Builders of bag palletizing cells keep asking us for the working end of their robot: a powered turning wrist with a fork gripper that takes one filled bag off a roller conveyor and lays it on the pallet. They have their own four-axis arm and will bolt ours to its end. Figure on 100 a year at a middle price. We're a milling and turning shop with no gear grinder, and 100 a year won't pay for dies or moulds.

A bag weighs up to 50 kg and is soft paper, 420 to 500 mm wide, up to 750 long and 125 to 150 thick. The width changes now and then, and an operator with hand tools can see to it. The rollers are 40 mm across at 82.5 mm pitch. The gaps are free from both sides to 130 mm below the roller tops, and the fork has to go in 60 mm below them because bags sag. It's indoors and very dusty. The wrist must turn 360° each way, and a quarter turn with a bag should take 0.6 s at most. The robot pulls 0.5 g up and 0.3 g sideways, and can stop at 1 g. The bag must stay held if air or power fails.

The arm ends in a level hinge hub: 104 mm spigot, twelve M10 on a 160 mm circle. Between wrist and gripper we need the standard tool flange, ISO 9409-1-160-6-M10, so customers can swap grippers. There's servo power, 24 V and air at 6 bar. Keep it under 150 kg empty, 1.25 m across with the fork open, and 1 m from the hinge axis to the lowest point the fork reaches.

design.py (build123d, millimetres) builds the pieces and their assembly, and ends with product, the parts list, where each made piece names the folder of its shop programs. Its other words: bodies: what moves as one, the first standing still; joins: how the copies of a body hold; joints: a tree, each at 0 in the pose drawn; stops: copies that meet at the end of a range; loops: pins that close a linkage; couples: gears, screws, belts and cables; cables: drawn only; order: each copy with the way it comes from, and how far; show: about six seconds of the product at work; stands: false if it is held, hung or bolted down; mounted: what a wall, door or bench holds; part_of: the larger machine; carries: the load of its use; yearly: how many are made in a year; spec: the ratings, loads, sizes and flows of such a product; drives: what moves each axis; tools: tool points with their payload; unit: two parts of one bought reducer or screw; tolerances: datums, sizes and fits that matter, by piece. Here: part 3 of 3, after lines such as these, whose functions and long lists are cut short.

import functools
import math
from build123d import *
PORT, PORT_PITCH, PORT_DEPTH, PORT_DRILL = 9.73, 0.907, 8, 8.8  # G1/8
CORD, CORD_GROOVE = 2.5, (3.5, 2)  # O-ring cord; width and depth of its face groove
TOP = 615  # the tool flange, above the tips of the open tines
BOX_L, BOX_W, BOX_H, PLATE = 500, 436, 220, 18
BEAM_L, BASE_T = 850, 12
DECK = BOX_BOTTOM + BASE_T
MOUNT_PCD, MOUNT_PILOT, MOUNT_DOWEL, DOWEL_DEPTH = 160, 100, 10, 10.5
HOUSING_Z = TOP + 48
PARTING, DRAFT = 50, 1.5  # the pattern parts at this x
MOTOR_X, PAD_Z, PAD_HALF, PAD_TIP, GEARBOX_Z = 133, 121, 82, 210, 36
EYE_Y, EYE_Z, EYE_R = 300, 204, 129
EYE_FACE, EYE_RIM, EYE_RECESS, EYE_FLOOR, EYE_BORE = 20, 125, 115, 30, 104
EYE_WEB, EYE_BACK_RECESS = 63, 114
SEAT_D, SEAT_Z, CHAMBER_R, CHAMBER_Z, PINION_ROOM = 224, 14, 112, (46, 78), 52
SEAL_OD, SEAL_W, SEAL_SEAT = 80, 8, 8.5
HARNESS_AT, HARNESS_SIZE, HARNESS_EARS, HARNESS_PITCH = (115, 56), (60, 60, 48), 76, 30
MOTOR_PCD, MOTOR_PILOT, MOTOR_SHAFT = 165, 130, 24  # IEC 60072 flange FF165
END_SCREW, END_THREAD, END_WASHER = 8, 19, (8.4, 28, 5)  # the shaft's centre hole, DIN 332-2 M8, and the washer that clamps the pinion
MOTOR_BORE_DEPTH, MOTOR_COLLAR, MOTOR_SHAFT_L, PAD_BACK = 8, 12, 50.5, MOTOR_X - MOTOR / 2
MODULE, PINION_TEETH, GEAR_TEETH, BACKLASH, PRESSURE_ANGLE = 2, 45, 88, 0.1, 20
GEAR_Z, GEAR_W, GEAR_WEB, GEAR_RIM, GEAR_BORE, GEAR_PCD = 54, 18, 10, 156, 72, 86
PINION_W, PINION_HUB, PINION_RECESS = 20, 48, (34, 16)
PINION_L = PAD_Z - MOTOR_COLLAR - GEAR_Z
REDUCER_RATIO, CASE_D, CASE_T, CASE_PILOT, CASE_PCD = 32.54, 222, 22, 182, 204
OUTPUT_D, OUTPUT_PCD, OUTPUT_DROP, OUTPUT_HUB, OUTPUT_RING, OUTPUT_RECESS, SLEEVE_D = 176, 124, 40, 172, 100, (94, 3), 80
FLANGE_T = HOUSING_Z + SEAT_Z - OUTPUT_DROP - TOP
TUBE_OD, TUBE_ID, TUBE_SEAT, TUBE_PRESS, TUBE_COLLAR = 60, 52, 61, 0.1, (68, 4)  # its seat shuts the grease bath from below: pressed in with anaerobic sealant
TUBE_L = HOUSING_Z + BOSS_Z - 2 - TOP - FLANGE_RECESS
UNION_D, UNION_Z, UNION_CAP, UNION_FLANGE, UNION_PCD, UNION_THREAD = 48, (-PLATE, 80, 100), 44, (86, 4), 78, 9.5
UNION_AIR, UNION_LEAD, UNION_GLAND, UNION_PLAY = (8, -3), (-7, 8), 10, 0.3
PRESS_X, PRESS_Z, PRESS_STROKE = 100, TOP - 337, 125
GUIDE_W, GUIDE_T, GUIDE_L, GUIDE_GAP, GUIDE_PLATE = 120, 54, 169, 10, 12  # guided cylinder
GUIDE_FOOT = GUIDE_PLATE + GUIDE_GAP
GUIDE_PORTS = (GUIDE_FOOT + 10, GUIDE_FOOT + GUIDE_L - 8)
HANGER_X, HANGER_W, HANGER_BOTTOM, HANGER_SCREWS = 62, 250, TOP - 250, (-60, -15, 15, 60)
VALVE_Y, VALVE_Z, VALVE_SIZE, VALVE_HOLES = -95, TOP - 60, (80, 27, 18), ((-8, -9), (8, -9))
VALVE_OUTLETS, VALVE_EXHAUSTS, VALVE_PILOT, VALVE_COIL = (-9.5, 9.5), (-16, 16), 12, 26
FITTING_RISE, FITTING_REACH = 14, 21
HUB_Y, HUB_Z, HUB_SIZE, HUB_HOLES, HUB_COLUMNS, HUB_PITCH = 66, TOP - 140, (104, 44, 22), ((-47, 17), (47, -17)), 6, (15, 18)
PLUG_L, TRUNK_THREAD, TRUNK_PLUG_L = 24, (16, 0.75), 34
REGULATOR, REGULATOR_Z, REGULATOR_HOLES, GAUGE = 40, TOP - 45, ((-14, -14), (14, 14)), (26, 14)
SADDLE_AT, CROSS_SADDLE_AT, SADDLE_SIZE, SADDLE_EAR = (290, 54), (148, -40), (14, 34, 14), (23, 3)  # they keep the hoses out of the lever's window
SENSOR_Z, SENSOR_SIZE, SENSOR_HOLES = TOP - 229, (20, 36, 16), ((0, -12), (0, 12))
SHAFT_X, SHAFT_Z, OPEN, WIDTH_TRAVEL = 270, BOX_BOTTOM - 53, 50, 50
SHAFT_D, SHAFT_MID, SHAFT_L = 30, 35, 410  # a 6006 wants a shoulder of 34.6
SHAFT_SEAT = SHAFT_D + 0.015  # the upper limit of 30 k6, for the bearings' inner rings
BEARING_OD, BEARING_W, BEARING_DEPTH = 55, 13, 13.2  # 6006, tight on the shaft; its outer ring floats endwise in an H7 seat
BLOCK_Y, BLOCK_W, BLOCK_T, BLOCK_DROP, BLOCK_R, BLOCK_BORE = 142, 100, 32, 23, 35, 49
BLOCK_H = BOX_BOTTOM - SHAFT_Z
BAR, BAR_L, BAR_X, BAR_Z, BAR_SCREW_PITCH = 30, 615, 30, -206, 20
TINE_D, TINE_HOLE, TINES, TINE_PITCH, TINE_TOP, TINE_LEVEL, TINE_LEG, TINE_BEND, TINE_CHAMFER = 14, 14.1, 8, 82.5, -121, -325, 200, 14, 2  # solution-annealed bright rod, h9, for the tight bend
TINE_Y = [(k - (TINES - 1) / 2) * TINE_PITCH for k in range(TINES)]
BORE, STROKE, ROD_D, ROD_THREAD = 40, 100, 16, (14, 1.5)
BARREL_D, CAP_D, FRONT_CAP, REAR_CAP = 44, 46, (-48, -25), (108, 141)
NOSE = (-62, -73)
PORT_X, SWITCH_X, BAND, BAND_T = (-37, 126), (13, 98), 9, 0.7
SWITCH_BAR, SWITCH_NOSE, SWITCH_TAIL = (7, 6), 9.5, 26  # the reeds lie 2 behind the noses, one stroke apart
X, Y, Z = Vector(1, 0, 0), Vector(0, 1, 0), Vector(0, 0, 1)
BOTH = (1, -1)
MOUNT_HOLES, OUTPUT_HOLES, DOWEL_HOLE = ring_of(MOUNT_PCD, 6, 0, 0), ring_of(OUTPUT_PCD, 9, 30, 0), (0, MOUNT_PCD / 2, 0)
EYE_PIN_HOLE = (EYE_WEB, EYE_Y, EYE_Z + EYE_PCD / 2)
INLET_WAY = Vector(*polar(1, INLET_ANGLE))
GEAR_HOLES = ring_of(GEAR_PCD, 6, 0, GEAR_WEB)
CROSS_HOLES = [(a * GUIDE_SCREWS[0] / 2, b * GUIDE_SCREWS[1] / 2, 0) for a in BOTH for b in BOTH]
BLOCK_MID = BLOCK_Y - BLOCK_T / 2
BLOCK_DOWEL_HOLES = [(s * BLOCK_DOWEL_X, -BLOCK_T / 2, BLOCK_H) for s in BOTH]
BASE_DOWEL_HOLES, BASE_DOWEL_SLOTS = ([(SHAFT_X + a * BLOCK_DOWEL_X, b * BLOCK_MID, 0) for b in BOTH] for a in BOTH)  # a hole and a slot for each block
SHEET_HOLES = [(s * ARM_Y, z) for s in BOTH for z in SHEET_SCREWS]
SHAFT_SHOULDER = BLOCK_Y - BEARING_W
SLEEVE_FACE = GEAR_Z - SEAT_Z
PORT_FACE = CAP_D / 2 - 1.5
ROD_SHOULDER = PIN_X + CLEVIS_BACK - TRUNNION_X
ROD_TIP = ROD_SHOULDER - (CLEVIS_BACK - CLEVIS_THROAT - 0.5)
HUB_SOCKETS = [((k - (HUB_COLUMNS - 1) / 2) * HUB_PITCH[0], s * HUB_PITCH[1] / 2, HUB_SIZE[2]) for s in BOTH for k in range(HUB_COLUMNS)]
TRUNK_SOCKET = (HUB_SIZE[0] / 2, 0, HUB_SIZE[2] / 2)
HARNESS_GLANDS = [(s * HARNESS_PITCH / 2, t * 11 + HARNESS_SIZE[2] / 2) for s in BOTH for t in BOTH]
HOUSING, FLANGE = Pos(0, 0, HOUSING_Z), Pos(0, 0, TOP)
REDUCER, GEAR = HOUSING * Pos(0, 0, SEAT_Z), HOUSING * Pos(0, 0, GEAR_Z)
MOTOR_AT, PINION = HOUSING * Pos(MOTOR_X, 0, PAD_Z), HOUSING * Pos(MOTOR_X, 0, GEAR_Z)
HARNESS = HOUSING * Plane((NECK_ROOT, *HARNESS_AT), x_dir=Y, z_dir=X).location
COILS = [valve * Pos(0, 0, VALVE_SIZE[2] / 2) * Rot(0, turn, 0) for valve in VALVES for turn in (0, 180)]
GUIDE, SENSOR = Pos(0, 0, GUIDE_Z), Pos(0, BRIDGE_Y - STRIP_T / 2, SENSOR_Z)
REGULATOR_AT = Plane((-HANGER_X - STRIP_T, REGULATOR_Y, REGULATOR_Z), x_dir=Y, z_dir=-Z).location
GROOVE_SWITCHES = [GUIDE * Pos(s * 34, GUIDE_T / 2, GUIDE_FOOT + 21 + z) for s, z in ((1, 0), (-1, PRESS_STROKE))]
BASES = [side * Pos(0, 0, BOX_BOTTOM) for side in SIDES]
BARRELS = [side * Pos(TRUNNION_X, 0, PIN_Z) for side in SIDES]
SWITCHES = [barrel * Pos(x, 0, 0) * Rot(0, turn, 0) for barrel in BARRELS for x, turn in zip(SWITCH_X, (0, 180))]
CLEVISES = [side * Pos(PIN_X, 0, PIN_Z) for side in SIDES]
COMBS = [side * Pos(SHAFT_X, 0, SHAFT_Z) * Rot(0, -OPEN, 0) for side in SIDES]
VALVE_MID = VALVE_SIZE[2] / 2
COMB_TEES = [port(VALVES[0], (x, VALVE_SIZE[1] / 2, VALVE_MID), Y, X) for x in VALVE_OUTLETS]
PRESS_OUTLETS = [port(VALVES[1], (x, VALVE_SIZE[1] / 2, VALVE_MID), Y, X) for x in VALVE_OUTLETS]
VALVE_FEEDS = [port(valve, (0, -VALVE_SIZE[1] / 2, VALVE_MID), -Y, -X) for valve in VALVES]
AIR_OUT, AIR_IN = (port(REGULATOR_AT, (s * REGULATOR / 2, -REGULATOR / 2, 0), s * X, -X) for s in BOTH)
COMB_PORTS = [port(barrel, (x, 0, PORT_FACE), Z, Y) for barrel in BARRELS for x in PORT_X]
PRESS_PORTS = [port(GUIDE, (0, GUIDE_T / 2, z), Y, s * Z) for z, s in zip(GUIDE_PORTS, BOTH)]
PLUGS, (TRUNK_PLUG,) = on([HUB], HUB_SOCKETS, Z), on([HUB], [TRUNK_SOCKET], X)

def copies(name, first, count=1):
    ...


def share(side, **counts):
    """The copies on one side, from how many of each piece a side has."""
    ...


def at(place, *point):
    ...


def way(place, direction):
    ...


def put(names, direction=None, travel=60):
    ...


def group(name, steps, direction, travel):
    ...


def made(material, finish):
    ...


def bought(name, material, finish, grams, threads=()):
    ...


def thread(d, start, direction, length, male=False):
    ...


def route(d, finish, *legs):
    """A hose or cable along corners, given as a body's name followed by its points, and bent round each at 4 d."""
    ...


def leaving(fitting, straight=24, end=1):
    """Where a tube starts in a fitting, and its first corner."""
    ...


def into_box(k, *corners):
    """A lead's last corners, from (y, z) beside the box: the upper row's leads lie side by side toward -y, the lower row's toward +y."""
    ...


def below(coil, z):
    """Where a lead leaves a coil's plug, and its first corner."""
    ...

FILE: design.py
HANDS, BAG_KG = ("right", "left"), 50
HOSE, LEAD, SHEATH = "light grey plastic", "grey plastic", "black plastic"
GLANDS = [(at(HARNESS, x, HARNESS_SIZE[1] / 2 + 12, z), at(HARNESS, x, HARNESS_SIZE[1] / 2 + 55, z)) for x, z in HARNESS_GLANDS]
BRIGHT, ZINC, STAINLESS = "#d9dadc anodised aluminium", "zinc steel", "stainless steel"
ALLOY, PROFILE_FINISH = "aluminium 6061-T6", "#8fa89b anodised aluminium"
REDUCER_NAME = "hollow-shaft cycloidal reducer, size 50C, ratio 32.54, 490 N m, with its own angular main bearings and output seal"
MOTOR_NAME = "AC servo motor 160 frame, flange FF165, 400 V 3 kW, 9.5 N m, 3000 rpm, with oil seal, 24 V brake 12 N m and absolute encoder"
CYLINDER_NAME = "round air cylinder 40 x 100, centre trunnion, cushioned, 754 N at 6 bar, with a spring-applied end lock that holds the drawn-in rod against 860 N and has a hand release"
GUIDE_NAME = "guided air cylinder 40 x 125, 754 N at 6 bar, with two 24 V groove switches"
COMB_VALVE_NAME, PRESS_VALVE_NAME = (f"{kind}, 18 wide, G1/8 ports, 450 L/min, with hand buttons and two solenoids 24 V 3 W"
                                     for kind in ("5/2 air valve, bistable", "5/3 air valve, closed middle"))
UNION_NAME = "rotary union with slip ring, 48 across, flanged, on its own bearings: one passage for 8 mm tube, 10 bar; 14 ways, 24 V 2 A, with leads"
VALVE_THREADS = [thread(PORT, (x, s * VALVE_SIZE[1] / 2, VALVE_MID), -s * Y, PORT_DEPTH) for s, xs in ((1, VALVE_OUTLETS), (-1, (0, *VALVE_EXHAUSTS))) for x in xs]
STUD = [thread(PORT, (0, 0, 0), -Z, 6, True)]
SLOT_NUT = bought("T-slot nut for profile, slot 8, M8, drop-in with ball, steel", "mild steel", ZINC, 12.6, [thread(8, (0, 0, 1.2), -Z, 7.6)])
# All throttles meter the air that leaves a cylinder: the combs' sit in the cylinders' ports, those of the press in its valve's outlets
COMB_THROTTLE, PRESS_THROTTLE = (bought(f"push-in elbow G1/8 with one-way throttle, {sense}, and vent button, 6 mm tube, swivelling, 10 bar", "brass", "nickel", 22, STUD)
                                 for sense in ("metering from thread to tube", "metering from tube to thread"))
LONG_KEY = bought("parallel key DIN6885 A 8 x 7 x 32, steel C45", "steel C45", "bright steel", 13)
BEARING = "ball bearing 6006-2RS, 30 x 55 x 13"

# The gears are finish-hobbed in steel that is already tempered to 30 HRC, so no quench warps them. Their flanks bear 330 MPa at rated torque
# and 530 at peak, of 650 allowed. The shop has no gear grinder for case-hardened teeth
GEAR_STEEL = made("alloy steel 42CrMo4", "#55565a phosphated steel")
MADE = {
    "Wrist housing": made("aluminium A356", "#cfdc2a paint"),  # A356-T6, solution treated and aged by the foundry before it is machined
    "Output flange": made("aluminium 7075-T6", "#6b5c0a anodised aluminium"),
    "Cable tube": made("steel C45", "#7d6a3e phosphated steel"), "Centring ring": made("steel C45", "blackened steel"),
    "Centre gear": GEAR_STEEL, "Pinion": GEAR_STEEL,
    "Cable guard": made("stainless steel 304", STAINLESS), "Top plate": made(ALLOY, BRIGHT), "Side plate": made(ALLOY, BRIGHT),
    "Corner angle": made(ALLOY, BRIGHT), "Beam": made("aluminium 6063-T6", PROFILE_FINISH), "Press bar": made("aluminium 6063-T6", PROFILE_FINISH),
    "Hanger": made(ALLOY, BRIGHT), "Bridge": made(ALLOY, BRIGHT), "Cross plate": made(ALLOY, BRIGHT), "Press flat": made(ALLOY, BRIGHT),
    "Base plate": made(ALLOY, BRIGHT), "Bearing block": made(ALLOY, BRIGHT), "Trunnion block": made(ALLOY, BRIGHT),
    "Clevis": made("steel C45", ZINC), "Clevis pin": made("steel C45", ZINC), "Comb shaft": made("steel C45", ZINC), "Lever": made("steel C45", ZINC),
    "Swing arm": made(ALLOY, BRIGHT), "Tine bar": made(ALLOY, BRIGHT), "Tine": made("stainless steel 304", STAINLESS), "Bag plate": made("stainless steel 304", STAINLESS),
    "Torque stay": made("stainless steel 304", STAINLESS),
}
STANDARD = {  # screws, and the rod in its clevis, are set with medium thread lock; the width clamps have a polyamide locking patch, which bears being slackened
    "ISO4762 M10x40": ["Reducer screw"], "ISO4762 M10x35": ["Mounting screw"], "ISO4762 M10x25": ["Flange screw"], "ISO4762 M8x20": ["Pinion screw, thread lock"],
    "ISO4762 M8x40": ["Block screw", "Arm screw"], "ISO4762 M8x35": ["Press bar screw"], "ISO4762 M4x12": ["Cable clamp screw", "Union screw"],
    "ISO4762 M6x65": ["Cylinder screw"], "ISO4762 M6x40": ["Beam screw"], "ISO4762 M6x25": ["Hanger screw", "Bridge screw"], "ISO4762 M6x20": ["Gear screw"],
    "ISO4762 M6x16": ["Connector screw", "Ceiling screw", "Wall screw"], "ISO4762 M4x50": ["Regulator screw"], "ISO4762 M4x30": ["Box screw"],
    "ISO4762 M3x25": ["Sensor screw", "Valve screw"], "ISO7380 M8x35": ["Clamp screw"], "ISO7380 M8x25": ["Cross plate screw"], "ISO7380 M6x20": ["Tine screw, thread lock"],
    "ISO7380 M6x16": ["Guard screw"], "ISO7380 M4x10": ["Stay screw"], "ISO10642 M6x25": ["Trunnion screw"], "ISO4026 M8x10": ["Lever set screw", "Arm set screw"],
    "ISO7089 M6": ["Beam washer"], "ISO7089 M8": ["Cross plate washer"], "ISO2338 10x20": ["Flange dowel"], "ISO2338 6x16": ["Block dowel"],
    f"ORING {CASE_PILOT + 2}x{CORD}": ["Reducer O-ring"], f"ORING {MOTOR_PILOT + 3}x{CORD}": ["Motor O-ring"], f"ORING {OUTPUT_RING}x{CORD}": ["Output O-ring"],
}
UNITS = {
    "Reducer case": bought(REDUCER_NAME, "steel", "blackened steel", 4200),
    "Reducer output": bought(REDUCER_NAME, "steel", "blackened steel", 9400, [thread(10, (x, y, -OUTPUT_DROP), Z, 18) for x, y, _ in OUTPUT_HOLES]),
    "Reducer input": bought(REDUCER_NAME, "steel", "steel", 1000, [thread(6, (x, y, SLEEVE_FACE), -Z, 13) for x, y, _ in GEAR_HOLES]),
    "Servo motor": bought(MOTOR_NAME, "aluminium and electrical steel", "#bdbdbf paint", 12500),
    "Motor rotor": bought(MOTOR_NAME, "steel", "steel", 4500, [thread(END_SCREW, (0, 0, -MOTOR_SHAFT_L), Z, END_THREAD)]),
    "Motor screw": {"bought": "ISO4762 M10x30", "finish": ZINC},
    "Union rotor": bought(UNION_NAME, "aluminium", "#3a3a3c anodised aluminium", 430), "Union stator": bought(UNION_NAME, "stainless steel", "steel", 260),
    "Stay cap": bought("push-on rubber end cap for flat bar 10 x 3, 12 deep, nbr", "rubber", "black rubber", 0.5),
    "Motor key": LONG_KEY, "Arm key": LONG_KEY,
    "Lever key": bought("parallel key DIN6885 A 10 x 8 x 32, steel C45", "steel C45", "bright steel", 18),
    "Pinion washer": bought("thick hardened shaft-end washer for M8, 8.4 x 28 x 5, zinc steel", "steel C45", ZINC, 22),  # its screw is tightened to 25 N m
    "Clamp washer": bought("thick hardened washer DIN6340 M8, 23 x 4, zinc steel", "steel C45", ZINC, 11),
    "Tube seal": bought("rotary shaft seal 60 x 80 x 8, type A, nbr", "rubber", "black rubber", 39),
    "Grease plug": bought("taper screw plug DIN906 R1/8, steel, hexagon socket 5, with thread sealant", "mild steel S235", ZINC, 4, [thread(PORT, (0, 0, 0), -Z, PORT_DEPTH, True)]),
    "Harness connector": bought("connector box with four glands and keyed, screw-locked sockets: M23 power, 6 poles, 630 V 30 A; M17 encoder; M16 signals, 14 poles, 3 A; and an 8 mm push-in air coupling",
                                "aluminium", "grey paint", 420),
    "Press cylinder": bought(GUIDE_NAME, "aluminium", "aluminium", 2200, [thread(PORT, (0, GUIDE_T / 2, z), -Y, PORT_DEPTH - 1) for z in GUIDE_PORTS]),
    "Press slide": bought(GUIDE_NAME, "steel", "chrome", 1700, [thread(8, p, Z, GUIDE_PLATE) for p in CROSS_HOLES]),
    "Press switch": bought(GUIDE_NAME, "pa6", "black plastic", 1),
    "Comb cylinder": bought(CYLINDER_NAME, "stainless steel 304 and aluminium", "#c9cfe0 anodised aluminium", 770, [thread(PORT, (x, 0, PORT_FACE), -Z, PORT_DEPTH) for x in PORT_X]),
    "Piston rod": bought(CYLINDER_NAME, "stainless steel", "chrome", 400, [thread(ROD_THREAD[0], (ROD_SHOULDER, 0, 0), -X, ROD_SHOULDER - ROD_TIP, True)]),
    "Band clip": {**bought("stainless band clip, 9 x 0.7, for a 44 mm barrel", "stainless steel", STAINLESS, 7), "flexible": True},
    "Reed switch": bought("magnetic piston sensor, reed contact, 24 V, with a two-core lead", "pa6", "black plastic", 4),
    "Cable clamp": bought("screw-on cable clamp, 28 x 9.5 inside", "pa6", "light grey plastic", 3),
    "Press throttle": PRESS_THROTTLE, "Comb throttle": COMB_THROTTLE,
    "Supply tee": bought("push-in branch tee G1/8, one 8 mm and one 6 mm tube, swivelling, 10 bar", "brass", "black plastic", 18, STUD),
    "Branch tee": bought("push-in branch tee G1/8, 6 mm tube, swivelling, 10 bar", "brass", "black plastic", 16, STUD),
    "Elbow": bought("push-in elbow G1/8, 6 mm tube, swivelling, 10 bar", "brass", "black plastic", 13, STUD),
    "Check valve": bought("push-in elbow G1/8 with check valve, 6 mm tube, swivelling, 10 bar", "brass", "black plastic", 16, STUD),
    "Silencer": bought("flat sintered silencer G1/8", "brass", "brass", 6, STUD),
    "Regulator": bought("air pressure regulator G1/8, 0.5 to 8 bar, relieving, with a digital gauge and pressure switch 24 V", "aluminium", "aluminium", 190, [thread(PORT, (s * REGULATOR / 2, -REGULATOR / 2, 0), -s * X, PORT_DEPTH) for s in BOTH]),
    "Comb valve": bought(COMB_VALVE_NAME, "aluminium", "aluminium", 78, VALVE_THREADS), "Comb valve coil": bought(COMB_VALVE_NAME, "pa6 over copper", "black plastic", 61),
    "Press valve": bought(PRESS_VALVE_NAME, "aluminium", "aluminium", 78, VALVE_THREADS), "Press valve coil": bought(PRESS_VALVE_NAME, "pa6 over copper", "black plastic", 61),
    "Bag sensor": bought("diffuse optical sensor 24 V PNP, range 50 to 500 mm", "pbt", "black plastic", 25),
    "Distribution box": bought("sensor and actuator distribution box, twelve M8 sockets and one M16, 24 V 2 A, with suppressor diodes", "pbt", "black plastic", 180,
                               [*[thread(8, p, -Z, 8) for p in HUB_SOCKETS], thread(TRUNK_THREAD[0], TRUNK_SOCKET, -X, 8)]),
    "Trunk plug": bought("circular cable plug M16, keyed, 14 pins, 60 V 3 A", "brass", "nickel", 30, [thread(TRUNK_THREAD[0], (0, 0, 0), -Z, 7, True)]),
    "M8 plug": bought("moulded sensor cordset plug M8, keyed, 3 pins, 60 V 3 A", "pa6", "black plastic", 8, [thread(8, (0, 0, 0), -Z, 7, True)]),
    "Press bar nut": SLOT_NUT, "Clamp nut": SLOT_NUT,
    "Buffer": bought("rubber buffer 20 x 20, one stud M6 x 10", "rubber", "light grey rubber", 14, [thread(6, (0, 0, 0), Z, 10, True)]),
    "Trunnion bush": bought("flanged composite bush 12 x 14 x 9, flange 20", "mild steel strip with sintered bronze and PTFE lining", "tin-plated steel", 4),
    "Lever bush": bought("wrapped composite bush 10 x 12 x 12", "mild steel strip with sintered bronze and PTFE lining", "tin-plated steel", 3),
    "Bearing outer ring": bought(BEARING, "bearing steel 100Cr6", "steel", 80), "Bearing inner ring": bought(BEARING, "bearing steel 100Cr6", "steel", 38),
    "Shaft circlip": bought("shaft circlip DIN 471 30 x 1.5, groove 28.6 x 1.6", "spring steel", "blackened spring steel", 3.2),
    "Pin circlip": bought("shaft circlip DIN 471 10 x 1, groove 9.6 x 1.1", "spring steel", "blackened spring steel", 0.4),
}

BODIES = {
    "wrist": ["Wrist housing-1"],
    "motor rotor": ["Motor rotor-1", "Motor key-1", "Pinion-1", "Pinion washer-1", "Pinion screw, thread lock-1"],
    "centre gear": ["Reducer input-1", "Centre gear-1", *copies("Gear screw", 1, 6)],
    "frame": share(0, Reducer_output=1, Output_flange=1, Cable_tube=1, Flange_screw=9, Flange_dowel=2, Union_rotor=1, Union_screw=4, Centring_ring=1, Top_plate=1, Mounting_screw=6,
                   Side_plate=2, Corner_angle=2, Ceiling_screw=12, Wall_screw=12, Beam=2, Beam_washer=12, Beam_screw=12, Hanger=2, Hanger_screw=8, Bridge=1, Bridge_screw=4,
                   Press_cylinder=1, Press_switch=2, Cylinder_screw=4, Press_throttle=2, Regulator=1, Regulator_screw=2, Check_valve=2, Supply_tee=1, Bag_sensor=1,
                   Sensor_screw=2, Comb_valve=1, Comb_valve_coil=2, Press_valve=1, Press_valve_coil=2, Valve_screw=4, Silencer=4, Elbow=3, Branch_tee=2,
                   Distribution_box=1, Box_screw=2, M8_plug=len(PLUGS), Trunk_plug=1, Clamp_nut=8, Clamp_washer=8, Clamp_screw=8) + ["Output O-ring-1", "Grease plug-2"],
    "press": share(0, Press_slide=1, Cross_plate=1, Cross_plate_washer=4, Cross_plate_screw=4, Press_flat=2, Press_bar=2, Press_bar_nut=4, Press_bar_screw=4),
}
JOINS = [["Tube seal-1", "Wrist housing-1", "press"], ["Stay cap-1", "Torque stay-1", "press"], ["Cable tube-1", "Output flange-1", "press"], *[[pin, "Output flange-1", "press"] for pin in copies("Flange dowel", 1, 2)]]
JOINTS = [
    {"name": "wrist turn", "type": "hinge", "on": "wrist", "moves": "frame", "at": at(REDUCER, 0, 0, 0), "axis": [0, 0, 1], "range": [-360, 360]},
    {"name": "centre gear", "type": "hinge", "on": "wrist", "moves": "centre gear", "at": at(REDUCER, 0, 0, 10), "axis": [0, 0, 1]},
    {"name": "motor rotor", "type": "hinge", "on": "wrist", "moves": "motor rotor", "at": at(MOTOR_AT, 0, 0, 0), "axis": [0, 0, 1]},
    {"name": "press", "type": "slide", "on": "frame", "moves": "press", "at": at(GUIDE, 0, 0, GUIDE_FOOT), "axis": [0, 0, -1], "range": [0, PRESS_STROKE]},
]
STOPS = [{"joint": "press", "at": end, "between": ["Press slide-1", "Press cylinder-1"]} for end in (0, PRESS_STROKE)]
DRIVES = [
    {"joint": "wrist turn", "by": ["Servo motor-1", "Motor rotor-1"], "rated": 480, "peak": 1200, "speed": 280, "brake": True},
    {"joint": "press", "by": ["Press cylinder-1", "Press slide-1"], "rated": 754, "peak": 754, "speed": 250},  # at 6 bar; it is set to 628 N
]
LOOPS = []
WRIST_STEPS = [
    put("Wrist housing-1"), put("Tube seal-1", -Z, 100), put("Grease plug-1", X),
    *group("reducer", [put(["Reducer case-1", "Reducer output-1", "Reducer input-1"]), put("Reducer O-ring-1", Z), put("Output O-ring-1", -Z), put("Centre gear-1", Z), put(copies("Gear screw", 1, 6), Z)], -Z, 100),
    put(copies("Reducer screw", 1, 8), -Z),
    *group("flange", [put("Output flange-1"), put("Cable tube-1", -Z, 150), put("Flange dowel-1", -Z), put("Flange dowel-2", Z), put("Grease plug-2", INLET_WAY)], -Z, 160),
    put(copies("Flange screw", 1, 9), -Z), put(["Union rotor-1", "Union stator-1"], -Z, 140), put(copies("Union screw", 1, 4), -Z),
    *group("stay", [put("Torque stay-1"), put("Stay cap-1", -Z, 30)], Z, 80), put(copies("Stay screw", 1, 2), Z),
    *group("motor", [put(["Servo motor-1", "Motor rotor-1"]), put("Motor O-ring-1", -Z), put("Motor key-1", X, 90), put("Pinion-1", -Z), put("Pinion washer-1", -Z), put("Pinion screw, thread lock-1", -Z)], Z, 100),
    put(copies("Motor screw", 1, 4), Z, 260), put("Cable guard-1", Z), put(copies("Guard screw", 1, 3), Z), put("Harness connector-1", X), put(copies("Connector screw", 1, 2), X, 80),
]
GRIPPER_STEPS = [  # built and tried on the bench, and bolted to the wrist as one
    put("Top plate-1"), put(copies("Corner angle", 1, 2), -Z), put(copies("Ceiling screw", 1, 12), -Z),
    *[step for k, s in enumerate(BOTH) for step in (put(share(k, Side_plate=1), s * Y), put(share(k, Wall_screw=6), -s * Y), put(share(k, Beam=1), -s * Y),
                                                    put(share(k, Beam_washer=6), -s * Y), put(share(k, Beam_screw=6), -s * Y))],
    put(copies("Hanger", 1, 2), -Z), put(copies("Hanger screw", 1, 8), Z), put("Centring ring-1", Z),
    *group("press unit", [
        put("Bridge-1"), put(["Press cylinder-1", "Press slide-1", *copies("Press switch", 1, 2)], Y), put(copies("Cylinder screw", 1, 4), Y, 80), put(copies("Elbow", 2, 2), Y),
        put("Bag sensor-1", -Y), put(copies("Sensor screw", 1, 2), -Y)], -Z, 200),
    put(copies("Bridge screw", 1, 2), X), put(copies("Bridge screw", 3, 2), -X),
    *group("air supply", [put("Regulator-1"), put("Elbow-1", Y), put("Supply tee-1", -Y)], -X, 220), put(copies("Regulator screw", 1, 2), -X, 80),
    *group("comb valve", [put(["Comb valve-1", *copies("Comb valve coil", 1, 2)]), put(copies("Silencer", 1, 2), Z), put("Check valve-1", Z), put(copies("Branch tee", 1, 2), -Z)], X, 220),
    *group("press valve", [put(["Press valve-1", *copies("Press valve coil", 1, 2)]), put(copies("Silencer", 3, 2), Z), put("Check valve-2", Z), put(copies("Press throttle", 1, 2), -Z)], -X, 220),
    put(copies("Valve screw", 1, 2), X), put(copies("Valve screw", 3, 2), -X), put("Distribution box-1", X), put(copies("Box screw", 1, 2), X),
    put(copies("M8 plug", 1, len(PLUGS)), X), put("Trunk plug-1", Y, 30),
    *group("press bars", [put("Cross plate-1"), put(copies("Press flat", 1, 2), -Z),
                          *[step for k in (0, 1) for step in group(f"press bar {k + 1}", [put(share(k, Press_bar=1)), put(f"Press bar nut-{2 * k + 1}", Y, 440), put(f"Press bar nut-{2 * k + 2}", -Y, 440)], -Z, 60)],
                          put(copies("Press bar screw", 1, 4), Z)], -Z, 60),
    put(copies("Cross plate washer", 1, 4), -Z), put(copies("Cross plate screw", 1, 4), -Z),
]

for k, (hand, s, comb) in enumerate(zip(HANDS, BOTH, COMBS)):
    one = lambda name: f"{name}-{k + 1}"
    pair = lambda name, end: f"{name}-{2 * k + end + 1}"
    ends, tine_screws = ((0, s * Y), (1, -s * Y)), copies("Tine screw, thread lock", k * TINES + 1, TINES)
    plate_screws = copies("Tine screw, thread lock", 2 * TINES + k * len(SHEET_HOLES) + 1, len(SHEET_HOLES))
    BODIES[f"{hand} carriage"] = share(k, Base_plate=1, Buffer=2, Cable_clamp=2, Cable_clamp_screw=2, Trunnion_block=2, Trunnion_bush=2, Trunnion_screw=4, Bearing_block=2, Bearing_outer_ring=2, Block_screw=4, Block_dowel=4)
    BODIES[f"{hand} cylinder"] = share(k, Comb_cylinder=1, Band_clip=2, Reed_switch=2, Comb_throttle=2)
    BODIES[f"{hand} rod"] = share(k, Piston_rod=1, Clevis=1, Clevis_pin=1, Pin_circlip=2)
    BODIES[f"{hand} comb"] = share(k, Comb_shaft=1, Bearing_inner_ring=2, Shaft_circlip=2, Lever=1, Lever_bush=1, Lever_key=1, Lever_set_screw=1, Swing_arm=2,
                                   Arm_key=2, Arm_set_screw=2, Tine_bar=1, Arm_screw=4, Tine=TINES, Bag_plate=1) + tine_screws + plate_screws
    JOINS += [[one("Lever bush"), one("Lever"), "press"]]
    for end in (0, 1):
        JOINS += [[pair("Trunnion bush", end), pair("Trunnion block", end), "press"],
                  [pair("Bearing inner ring", end), one("Comb shaft"), "press"], [pair("Shaft circlip", end), one("Comb shaft"), "snap"], [pair("Pin circlip", end), one("Clevis pin"), "snap"],
                  [pair("Band clip", end), one("Comb cylinder"), "clamp"], [pair("Band clip", end), pair("Reed switch", end), "clamp"],
                  *[[pin, pair("Bearing block", end), "press"] for pin in share(2 * k + end, Block_dowel=2)]]
    JOINTS += [
        {"name": f"{hand} width", "type": "slide", "on": "frame", "moves": f"{hand} carriage", "at": at(BASES[k], SHAFT_X, 0, BASE_T), "axis": [-s, 0, 0], "range": [0, WIDTH_TRAVEL],
         "holds_by": [f"Clamp washer-{4 * k + 1}", one("Base plate")]},
        {"name": f"{hand} comb", "type": "hinge", "on": f"{hand} carriage", "moves": f"{hand} comb", "at": at(comb, 0, 0, 0), "axis": [0, s, 0], "range": [0, OPEN]},
        {"name": f"{hand} trunnion", "type": "hinge", "on": f"{hand} carriage", "moves": f"{hand} cylinder", "at": at(BARRELS[k], 0, 0, 0), "axis": [0, s, 0], "range": [0, 16]},
        {"name": f"{hand} stroke", "type": "slide", "on": f"{hand} cylinder", "moves": f"{hand} rod", "at": at(BARRELS[k], NOSE[0], 0, 0), "axis": [s, 0, 0], "range": [0, STROKE],
         "holds_by": [one("Comb cylinder"), one("Piston rod")]},  # the end lock, at the shut end
    ]
    LOOPS.append({"between": [f"{hand} rod", f"{hand} comb"], "at": at(CLEVISES[k], 0, 0, 0), "axis": [0, 1, 0]})
    STOPS += [{"joint": f"{hand} width", "at": end, "between": [one("Base plate"), f"Clamp screw-{4 * k + 1}"]} for end in (0, WIDTH_TRAVEL)]
    STOPS += [{"joint": f"{hand} stroke", "at": end, "between": [one("Piston rod"), one("Comb cylinder")]} for end in (0, STROKE)]
    DRIVES.append({"joint": f"{hand} stroke", "by": [one("Comb cylinder"), one("Piston rod")], "rated": 633, "peak": 754, "speed": 200})  # it pulls with 633 N and pushes with 754 N
    GRIPPER_STEPS += [
        *[put([f"Clamp nut-{4 * k + n}", f"Clamp nut-{4 * k + n + 2}"], s * X, 300) for n in (1, 2)],
        *group(f"{hand} carriage", [
            put(one("Base plate")), put(share(k, Buffer=2), -Z), put(share(k, Cable_clamp=2), Z), put(share(k, Cable_clamp_screw=2), Z),
            *group(f"{hand} cylinder", [
                put(share(k, Comb_cylinder=1, Piston_rod=1)), put(pair("Reed switch", 0), Z), put(pair("Reed switch", 1), -Z), {**put(share(k, Band_clip=2)), "in_place": "opened"},
                put(share(k, Comb_throttle=2), Z), put(one("Clevis"), -s * X),  # screwed on against the rod's shoulder
                *[step for end, out in ends for step in group(f"{hand} trunnion {end + 1}", [put(pair("Trunnion block", end)), put(pair("Trunnion bush", end), -out)], out, 40)]], Z, 60),
            put(share(k, Trunnion_screw=4), -Z),
            *[step for end, _ in ends for step in group(f"{hand} block {end + 1}", [put(pair("Bearing block", end)), put(share(2 * k + end, Block_dowel=2), Z)], -Z, 40)],
            put(share(k, Block_screw=4), -Z, 90),
            *group(f"{hand} lever", [put(one("Lever")), put(one("Lever bush"), Y)], -Z, 90),
            put(one("Clevis pin"), s * Y), *[put(pair("Pin circlip", end), out, 30) for end, out in ends],
            *group(f"{hand} shaft", [put(one("Comb shaft")), put(one("Lever key"), way(comb, Z))], Y, 420),
            *[step for end, out in ends for step in (put([pair("Bearing outer ring", end), pair("Bearing inner ring", end)], out, 90), put(pair("Shaft circlip", end), out, 80))],
            put(one("Lever set screw"), way(comb, -Z))], s * X, 320),
        put(share(k, Clamp_washer=4), -Z), put(share(k, Clamp_screw=4), -Z),
        *[step for end, out in ends for step in (put(pair("Arm key", end), way(comb, Z), 20), put(pair("Swing arm", end), out, 80), put(pair("Arm set screw", end), way(comb, Z), 30))],
        *group(f"{hand} tines", [put(one("Tine bar")), *[step for tine, screw in zip(share(k, Tine=TINES), tine_screws) for step in (put(tine, way(comb, -Z), 120), put(screw, way(comb, -X)))]], way(comb, -Z), 120),
        put(share(k, Arm_screw=4), way(comb, -Z)), put(one("Bag plate"), way(comb, -X)), put(plate_screws, way(comb, -X)),
    ]
ORDER = [*WRIST_STEPS, *group("gripper", GRIPPER_STEPS, -Z, 60),  # two screws go in by the open ends, four from below between the hangers
         *[{"put": [f"Mounting screw-{k}"], "path": [[0, 0, -50], [s * BOX_L / 2, 0, 0]]} for k, s in zip((1, 4), BOTH)], put([f"Mounting screw-{k}" for k in (2, 3, 5, 6)], -Z, 400)]

# Supplies, all from the robot's cabinet through the harness connector; the cabinet's stop circuit cuts the servo amplifier and the outputs to the coils.
#   400 V, 7 A (18 A peak) from the servo amplifier, and 24 V, 0.8 A from its brake output: 30 A socket, power cable 4 x 1.5 + 2 x 0.75 mm2, to motor and brake.
#   Its earth core ends on the motor's frame, which earths the casting through the unpainted pad
#   5 V, 0.2 A from the amplifier's encoder input: encoder cable
#   24 V, 0.5 A from the robot's I/O, fused there at 2 A: trunk cable, 14 x 0.25 mm2, through the slip ring to its plug on the distribution box.
#   Outputs: four valve coils of 3 W. Inputs: four reed switches on the comb cylinders, two groove switches on the press, the bag sensor, the regulator's pressure switch
#   Air, 6 bar, comes through the rotary union and parts at the supply tee: the combs get it whole, the press 5 bar from the regulator.
#   Each branch has a check valve. At a stop the press halts where it is, and the combs' valve stays as it was last set: shut combs keep their air,
#   their end locks' ports stay open to the exhaust, and the bag stays clamped, save in a 1 g sideways stop, which can open a comb as long as it has no latch. The pressure switch stops the robot when the air runs low.
#   With air on, the valves' hand buttons free combs and press. With air off, the throttles' buttons vent every cylinder, and the end locks are drawn by hand.
# No line twists with the wrist. The gripper comes off by the trunk plug, the supply tee's push-in and six screws.
OVER_PAD, OVER_MOUTH, UNDER_UNION = HOUSING_Z + PAD_Z + 56, HOUSING_Z + 122, TOP - 62
UNION_TOP, UNION_BOTTOM = TOP + UNION_Z[2] + UNION_GLAND, TOP + UNION_Z[0] - UNION_GLAND
UPPER_Z, LOWER_Z, COIL_Z, BEHIND = HUB_Z + HUB_PITCH[1] / 2, HUB_Z - HUB_PITCH[1] / 2, HUB_Z + 18, HANGER_W / 2 + 12
GAUGE_LEAD = at(REGULATOR_AT, 0, -REGULATOR - GAUGE[1] / 2, GAUGE[0] / 2)
COIL_LEADS = [below(coil, z) for coil, z in zip(COILS, (UPPER_Z, UPPER_Z, COIL_Z, COIL_Z))]
CABLES = [
    route(10, SHEATH, ["wrist", at(MOTOR_AT, 89, 20, 126), at(MOTOR_AT, 89, 130, 126), (*GLANDS[0][0][:2], OVER_PAD), GLANDS[0][0]]),
    route(7, SHEATH, ["wrist", at(MOTOR_AT, 104, 5, 194), at(MOTOR_AT, 104, 100, 194), (*GLANDS[2][0][:2], OVER_PAD), GLANDS[2][0]]),
    route(8, HOSE, ["wrist", *GLANDS[3], at(HOUSING, 36, 96, 130), (*UNION_AIR, OVER_MOUTH), (*UNION_AIR, UNION_TOP - 6)]),
    route(7, LEAD, ["wrist", *GLANDS[1], at(HOUSING, 24, 110, 134), (*UNION_LEAD, OVER_MOUTH), (*UNION_LEAD, UNION_TOP)]),
    route(8, HOSE, ["frame", (*UNION_AIR, UNION_BOTTOM + 6), (*UNION_AIR, UNDER_UNION), (-10, -168, UNDER_UNION), (-150, -168, UNDER_UNION), *leaving(AIR_IN, 39)[::-1]]),
    route(7, LEAD, ["frame", (*UNION_LEAD, UNION_BOTTOM), (*UNION_LEAD, UNDER_UNION), (10, 184, HUB_Z + 45), at(TRUNK_PLUG, 0, 0, TRUNK_PLUG_L + 32), at(TRUNK_PLUG, 0, 0, TRUNK_PLUG_L)]),
    route(6, HOSE, ["frame", *leaving(AIR_IN, 30, -1), *leaving(VALVE_FEEDS[0], 30)[::-1]]),
    route(6, HOSE, ["frame", *leaving(AIR_OUT, 27), *leaving(VALVE_FEEDS[1], 38)[::-1]]),
    route(6, HOSE, ["frame", *leaving(PRESS_OUTLETS[0], 36), (-20, 66, HUB_Z - 30), *leaving(PRESS_PORTS[0], 24)[::-1]]),
    route(6, HOSE, ["frame", *leaving(PRESS_OUTLETS[1], 58), (0, -VALVE_Y, HUB_Z - 26), *leaving(PRESS_PORTS[1], 28)[::-1]]),
    *[route(4, LEAD, ["frame", *lead], into_box(k, lead[1][1:])) for lead, k in zip(COIL_LEADS[:3], (1, 0, 10))],
    route(4, LEAD, ["frame", *COIL_LEADS[3], (COIL_LEADS[3][1][0], BEHIND + 12, COIL_Z)], into_box(11, (BEHIND + 12, COIL_Z))),
    route(3, LEAD, ["frame", at(SENSOR, 0, -SENSOR_SIZE[2], 0), (0, -BEHIND, SENSOR_Z), (0, -BEHIND, LOWER_Z)], into_box(2, (-BEHIND, LOWER_Z), (-BEHIND + 30, UPPER_Z))),
    route(3, LEAD, ["frame", GAUGE_LEAD, (*GAUGE_LEAD[:2], LOWER_Z), (-90, -BEHIND - 5, LOWER_Z)], into_box(3, (-BEHIND - 5, LOWER_Z), (-BEHIND + 30, UPPER_Z))),
    *[route(3, LEAD, ["frame", at(switch, 0, 0, 0), at(switch, 0, 30, 0), (x, y, LOWER_Z - 10)], into_box(k, (y, LOWER_Z - 10)))
      for switch, k, x, y in zip(GROOVE_SWITCHES, (9, 8), (20, -14), (BEHIND, BEHIND + 5))],
]
for k, (hand, s) in enumerate(zip(HANDS, BOTH)):  # down to each base plate, across it, and along it behind the cylinder
    for end in (0, 1):
        drop, lane, branch = s * (150 + 8 * end), SADDLE_AT[1] - 3 - 7 * end, at(COMB_TEES[end], s * (FITTING_REACH - 6), 0, FITTING_RISE)
        on_deck = [(x, y, DECK + 6) for x, y in ((drop, branch[1]), (drop, lane), (s * (322 + 83 * end), lane))]
        CABLES.append(route(6, HOSE, ["frame", branch, (drop + s * 24, *branch[1:])], [f"{hand} carriage", *on_deck], [f"{hand} cylinder", *leaving(COMB_PORTS[2 * k + end], 27)[::-1]]))
        switch, lane, inner = SWITCHES[2 * k + end], SADDLE_AT[1] + 6 + 4 * end, 200 - 12 * end if s > 0 else 4 * end - 141
        start = [at(switch, x, 0, (BARREL_D + SWITCH_BAR[1]) / 2) for x in (SWITCH_TAIL, SWITCH_TAIL + 14)]
        on_deck = [(s * 430, lane, DECK + 5), (inner, lane, DECK + 5)]
        behind = -BEHIND - 10 - 5 * end
        if s > 0:
            to_box = into_box(6 + end, (lane, LOWER_Z - 26))
        else:
            on_deck.append((inner, -BEHIND + 15 - 5 * end, DECK + 5))
            to_box = ["frame", (-100, behind, LOWER_Z - 6), *into_box(4 + end, (behind, LOWER_Z - 6), (-BEHIND + 30, UPPER_Z))[1:]]
        CABLES.append(route(3, LEAD, [f"{hand} cylinder", *start, (start[1][0], 36, start[1][2])], [f"{hand} carriage", *on_deck], to_box))

product = {
    "name": "Single-bag palletizing fork gripper on a robot wrist",
    "yearly": 100,
    "part_of": "four-axis palletizing robot",
    "stands": False,
    "mounted": ["Wrist housing-1"],
    "pieces": {**{name: {"folder": name.lower().replace(" ", "_"), **piece} for name, piece in MADE.items()},
               **{name: {"bought": standard} for standard, names in STANDARD.items() for name in names}, **UNITS},
    "bodies": BODIES,
    "joins": JOINS,
    "joints": JOINTS,
    "stops": STOPS,
    "loops": LOOPS,
    "couples": [
        {"follows": "centre gear", "drive": "wrist turn", "ratio": REDUCER_RATIO, "between": ["Reducer input-1", "Reducer output-1"], "unit": True},
        {"follows": "motor rotor", "drive": "centre gear", "ratio": -GEAR_TEETH / PINION_TEETH, "between": ["Pinion-1", "Centre gear-1"]},
    ],
    "drives": DRIVES,
    "tools": [{"on": f"Tine-{k * TINES + TINES // 2}", "at": at(comb, BAR_X - 2 * TINE_LEG / 3, TINE_Y[TINES // 2 - 1], TINE_LEVEL), "payload_kg": BAG_KG / 2} for k, comb in enumerate(COMBS)],
    "carries": [{"on": copies("Tine", 1, 2 * TINES), "newtons": 10 * BAG_KG}],
    "cables": CABLES,
    "order": ORDER,
    "show": [
        {"move": {"right stroke": STROKE, "left stroke": STROKE}, "seconds": 1}, {"move": {"press": 80}, "seconds": 0.7}, {"move": {"wrist turn": 90}, "seconds": 1.4},
        {"move": {"right stroke": 0, "left stroke": 0, "press": PRESS_STROKE}, "seconds": 1}, {"move": {"press": 0}, "seconds": 0.6}, {"move": {"wrist turn": 0}, "seconds": 1.3},
    ],
    "tolerances": {
        "Wrist housing": {"general": "ISO 2768-mK", "datums": [[CASE_PCD / 2, 0, SEAT_Z], [0, CASE_PILOT / 2, SEAT_Z + 10]],
                          "features": [{"at": [0, CASE_PILOT / 2, SEAT_Z + 10], "size": "H8"}, {"at": [MOTOR_X + MOTOR_PILOT / 2, 0, PAD_Z - 3], "size": "H8", "position": 0.08},
                                       {"at": [0, SEAL_OD / 2, CHAMBER_Z[1] + 4], "size": "H8", "position": 0.08, "ra": 3.2}, {"at": [PARTING, EYE_Y, EYE_Z + EYE_BORE / 2], "size": "H8"},
                                       {"at": [EYE_WEB - 5, *EYE_PIN_HOLE[1:]], "size": "H7"}]},
        "Output flange": {"general": "ISO 2768-mK", "datums": [[MOUNT_PCD / 2 + 20, 0, 0], [MOUNT_PILOT / 2, 0, 3]],
                          "features": [{"at": [MOUNT_PILOT / 2, 0, 3], "size": "H8"}, {"at": [*DOWEL_HOLE[:2], 5], "size": "H7", "position": 0.05},
                                       {"at": [TUBE_SEAT / 2, 0, FLANGE_T - 5], "size": "H7", "ra": 1.6}, {"at": [OUTPUT_D / 2, 0, FLANGE_T + 1], "size": "H7", "position": 0.05}]},
        "Cable tube": {"general": "ISO 2768-mK", "datums": [[TUBE_COLLAR[0] / 2 - 1, 0, TUBE_COLLAR[1]], [(TUBE_SEAT + TUBE_PRESS) / 2, 0, 9]],
                       "features": [{"at": [(TUBE_SEAT + TUBE_PRESS) / 2, 0, 9], "size": "h6"}, {"at": [TUBE_OD / 2, 0, TUBE_L - 10], "size": "h9", "ra": 0.4}]},
        "Top plate": {"general": "ISO 2768-mK", "datums": [[MOUNT_PCD / 2 + 20, 0, 0], [MOUNT_PILOT / 2, 0, -2]],
                      "features": [{"at": [MOUNT_PILOT / 2, 0, -2], "size": "H8"}, {"at": [*DOWEL_HOLE[:2], -5], "size": "H7", "position": 0.05}]},
        "Centre gear": {"general": "ISO 2768-mK", "datums": [[GEAR_RIM / 2, 0, 0], [GEAR_BORE / 2, 0, 5]], "features": [{"at": [GEAR_BORE / 2, 0, 5], "size": "H7"}]},
        "Pinion": {"general": "ISO 2768-mK", "datums": [[-PINION_HUB / 2 + 4, 0, PINION_L], [-MOTOR_SHAFT / 2, 0, 30]], "features": [{"at": [-MOTOR_SHAFT / 2, 0, 30], "size": "H7"}]},
        "Comb shaft": {"general": "ISO 2768-mK", "datums": [[SHAFT_MID / 2 - 1, SHAFT_SHOULDER, 0], [SHAFT_SEAT / 2, SHAFT_SHOULDER + 6, 0]],
                       "features": [*[{"at": [SHAFT_SEAT / 2, s * (SHAFT_SHOULDER + 6), 0], "size": "h6", "ra": 0.8} for s in BOTH],  # that is 30 k6
                                    {"at": [SHAFT_MID / 2 - 1, -SHAFT_SHOULDER, 0], "place": 0.1}]},
        "Bearing block": {"general": "ISO 2768-mK", "datums": [[0, -BLOCK_T / 2, BLOCK_H], [BEARING_OD / 2, -6, 0]],
                          "features": [{"at": [BEARING_OD / 2, -6, 0], "size": "H7", "ra": 1.6}, *[{"at": [x, y, z - 4], "position": 0.1} for x, y, z in BLOCK_DOWEL_HOLES]]},
        "Base plate": {"general": "ISO 2768-mK", "datums": [[SHAFT_X, BLOCK_MID, 0], [*BASE_DOWEL_HOLES[0][:2], 4]],
                       "features": [{"at": [x, y, 4], "size": "H7", "position": 0.1} for x, y, _ in BASE_DOWEL_HOLES]},
    },
    "spec": {"grams": 136000},
}
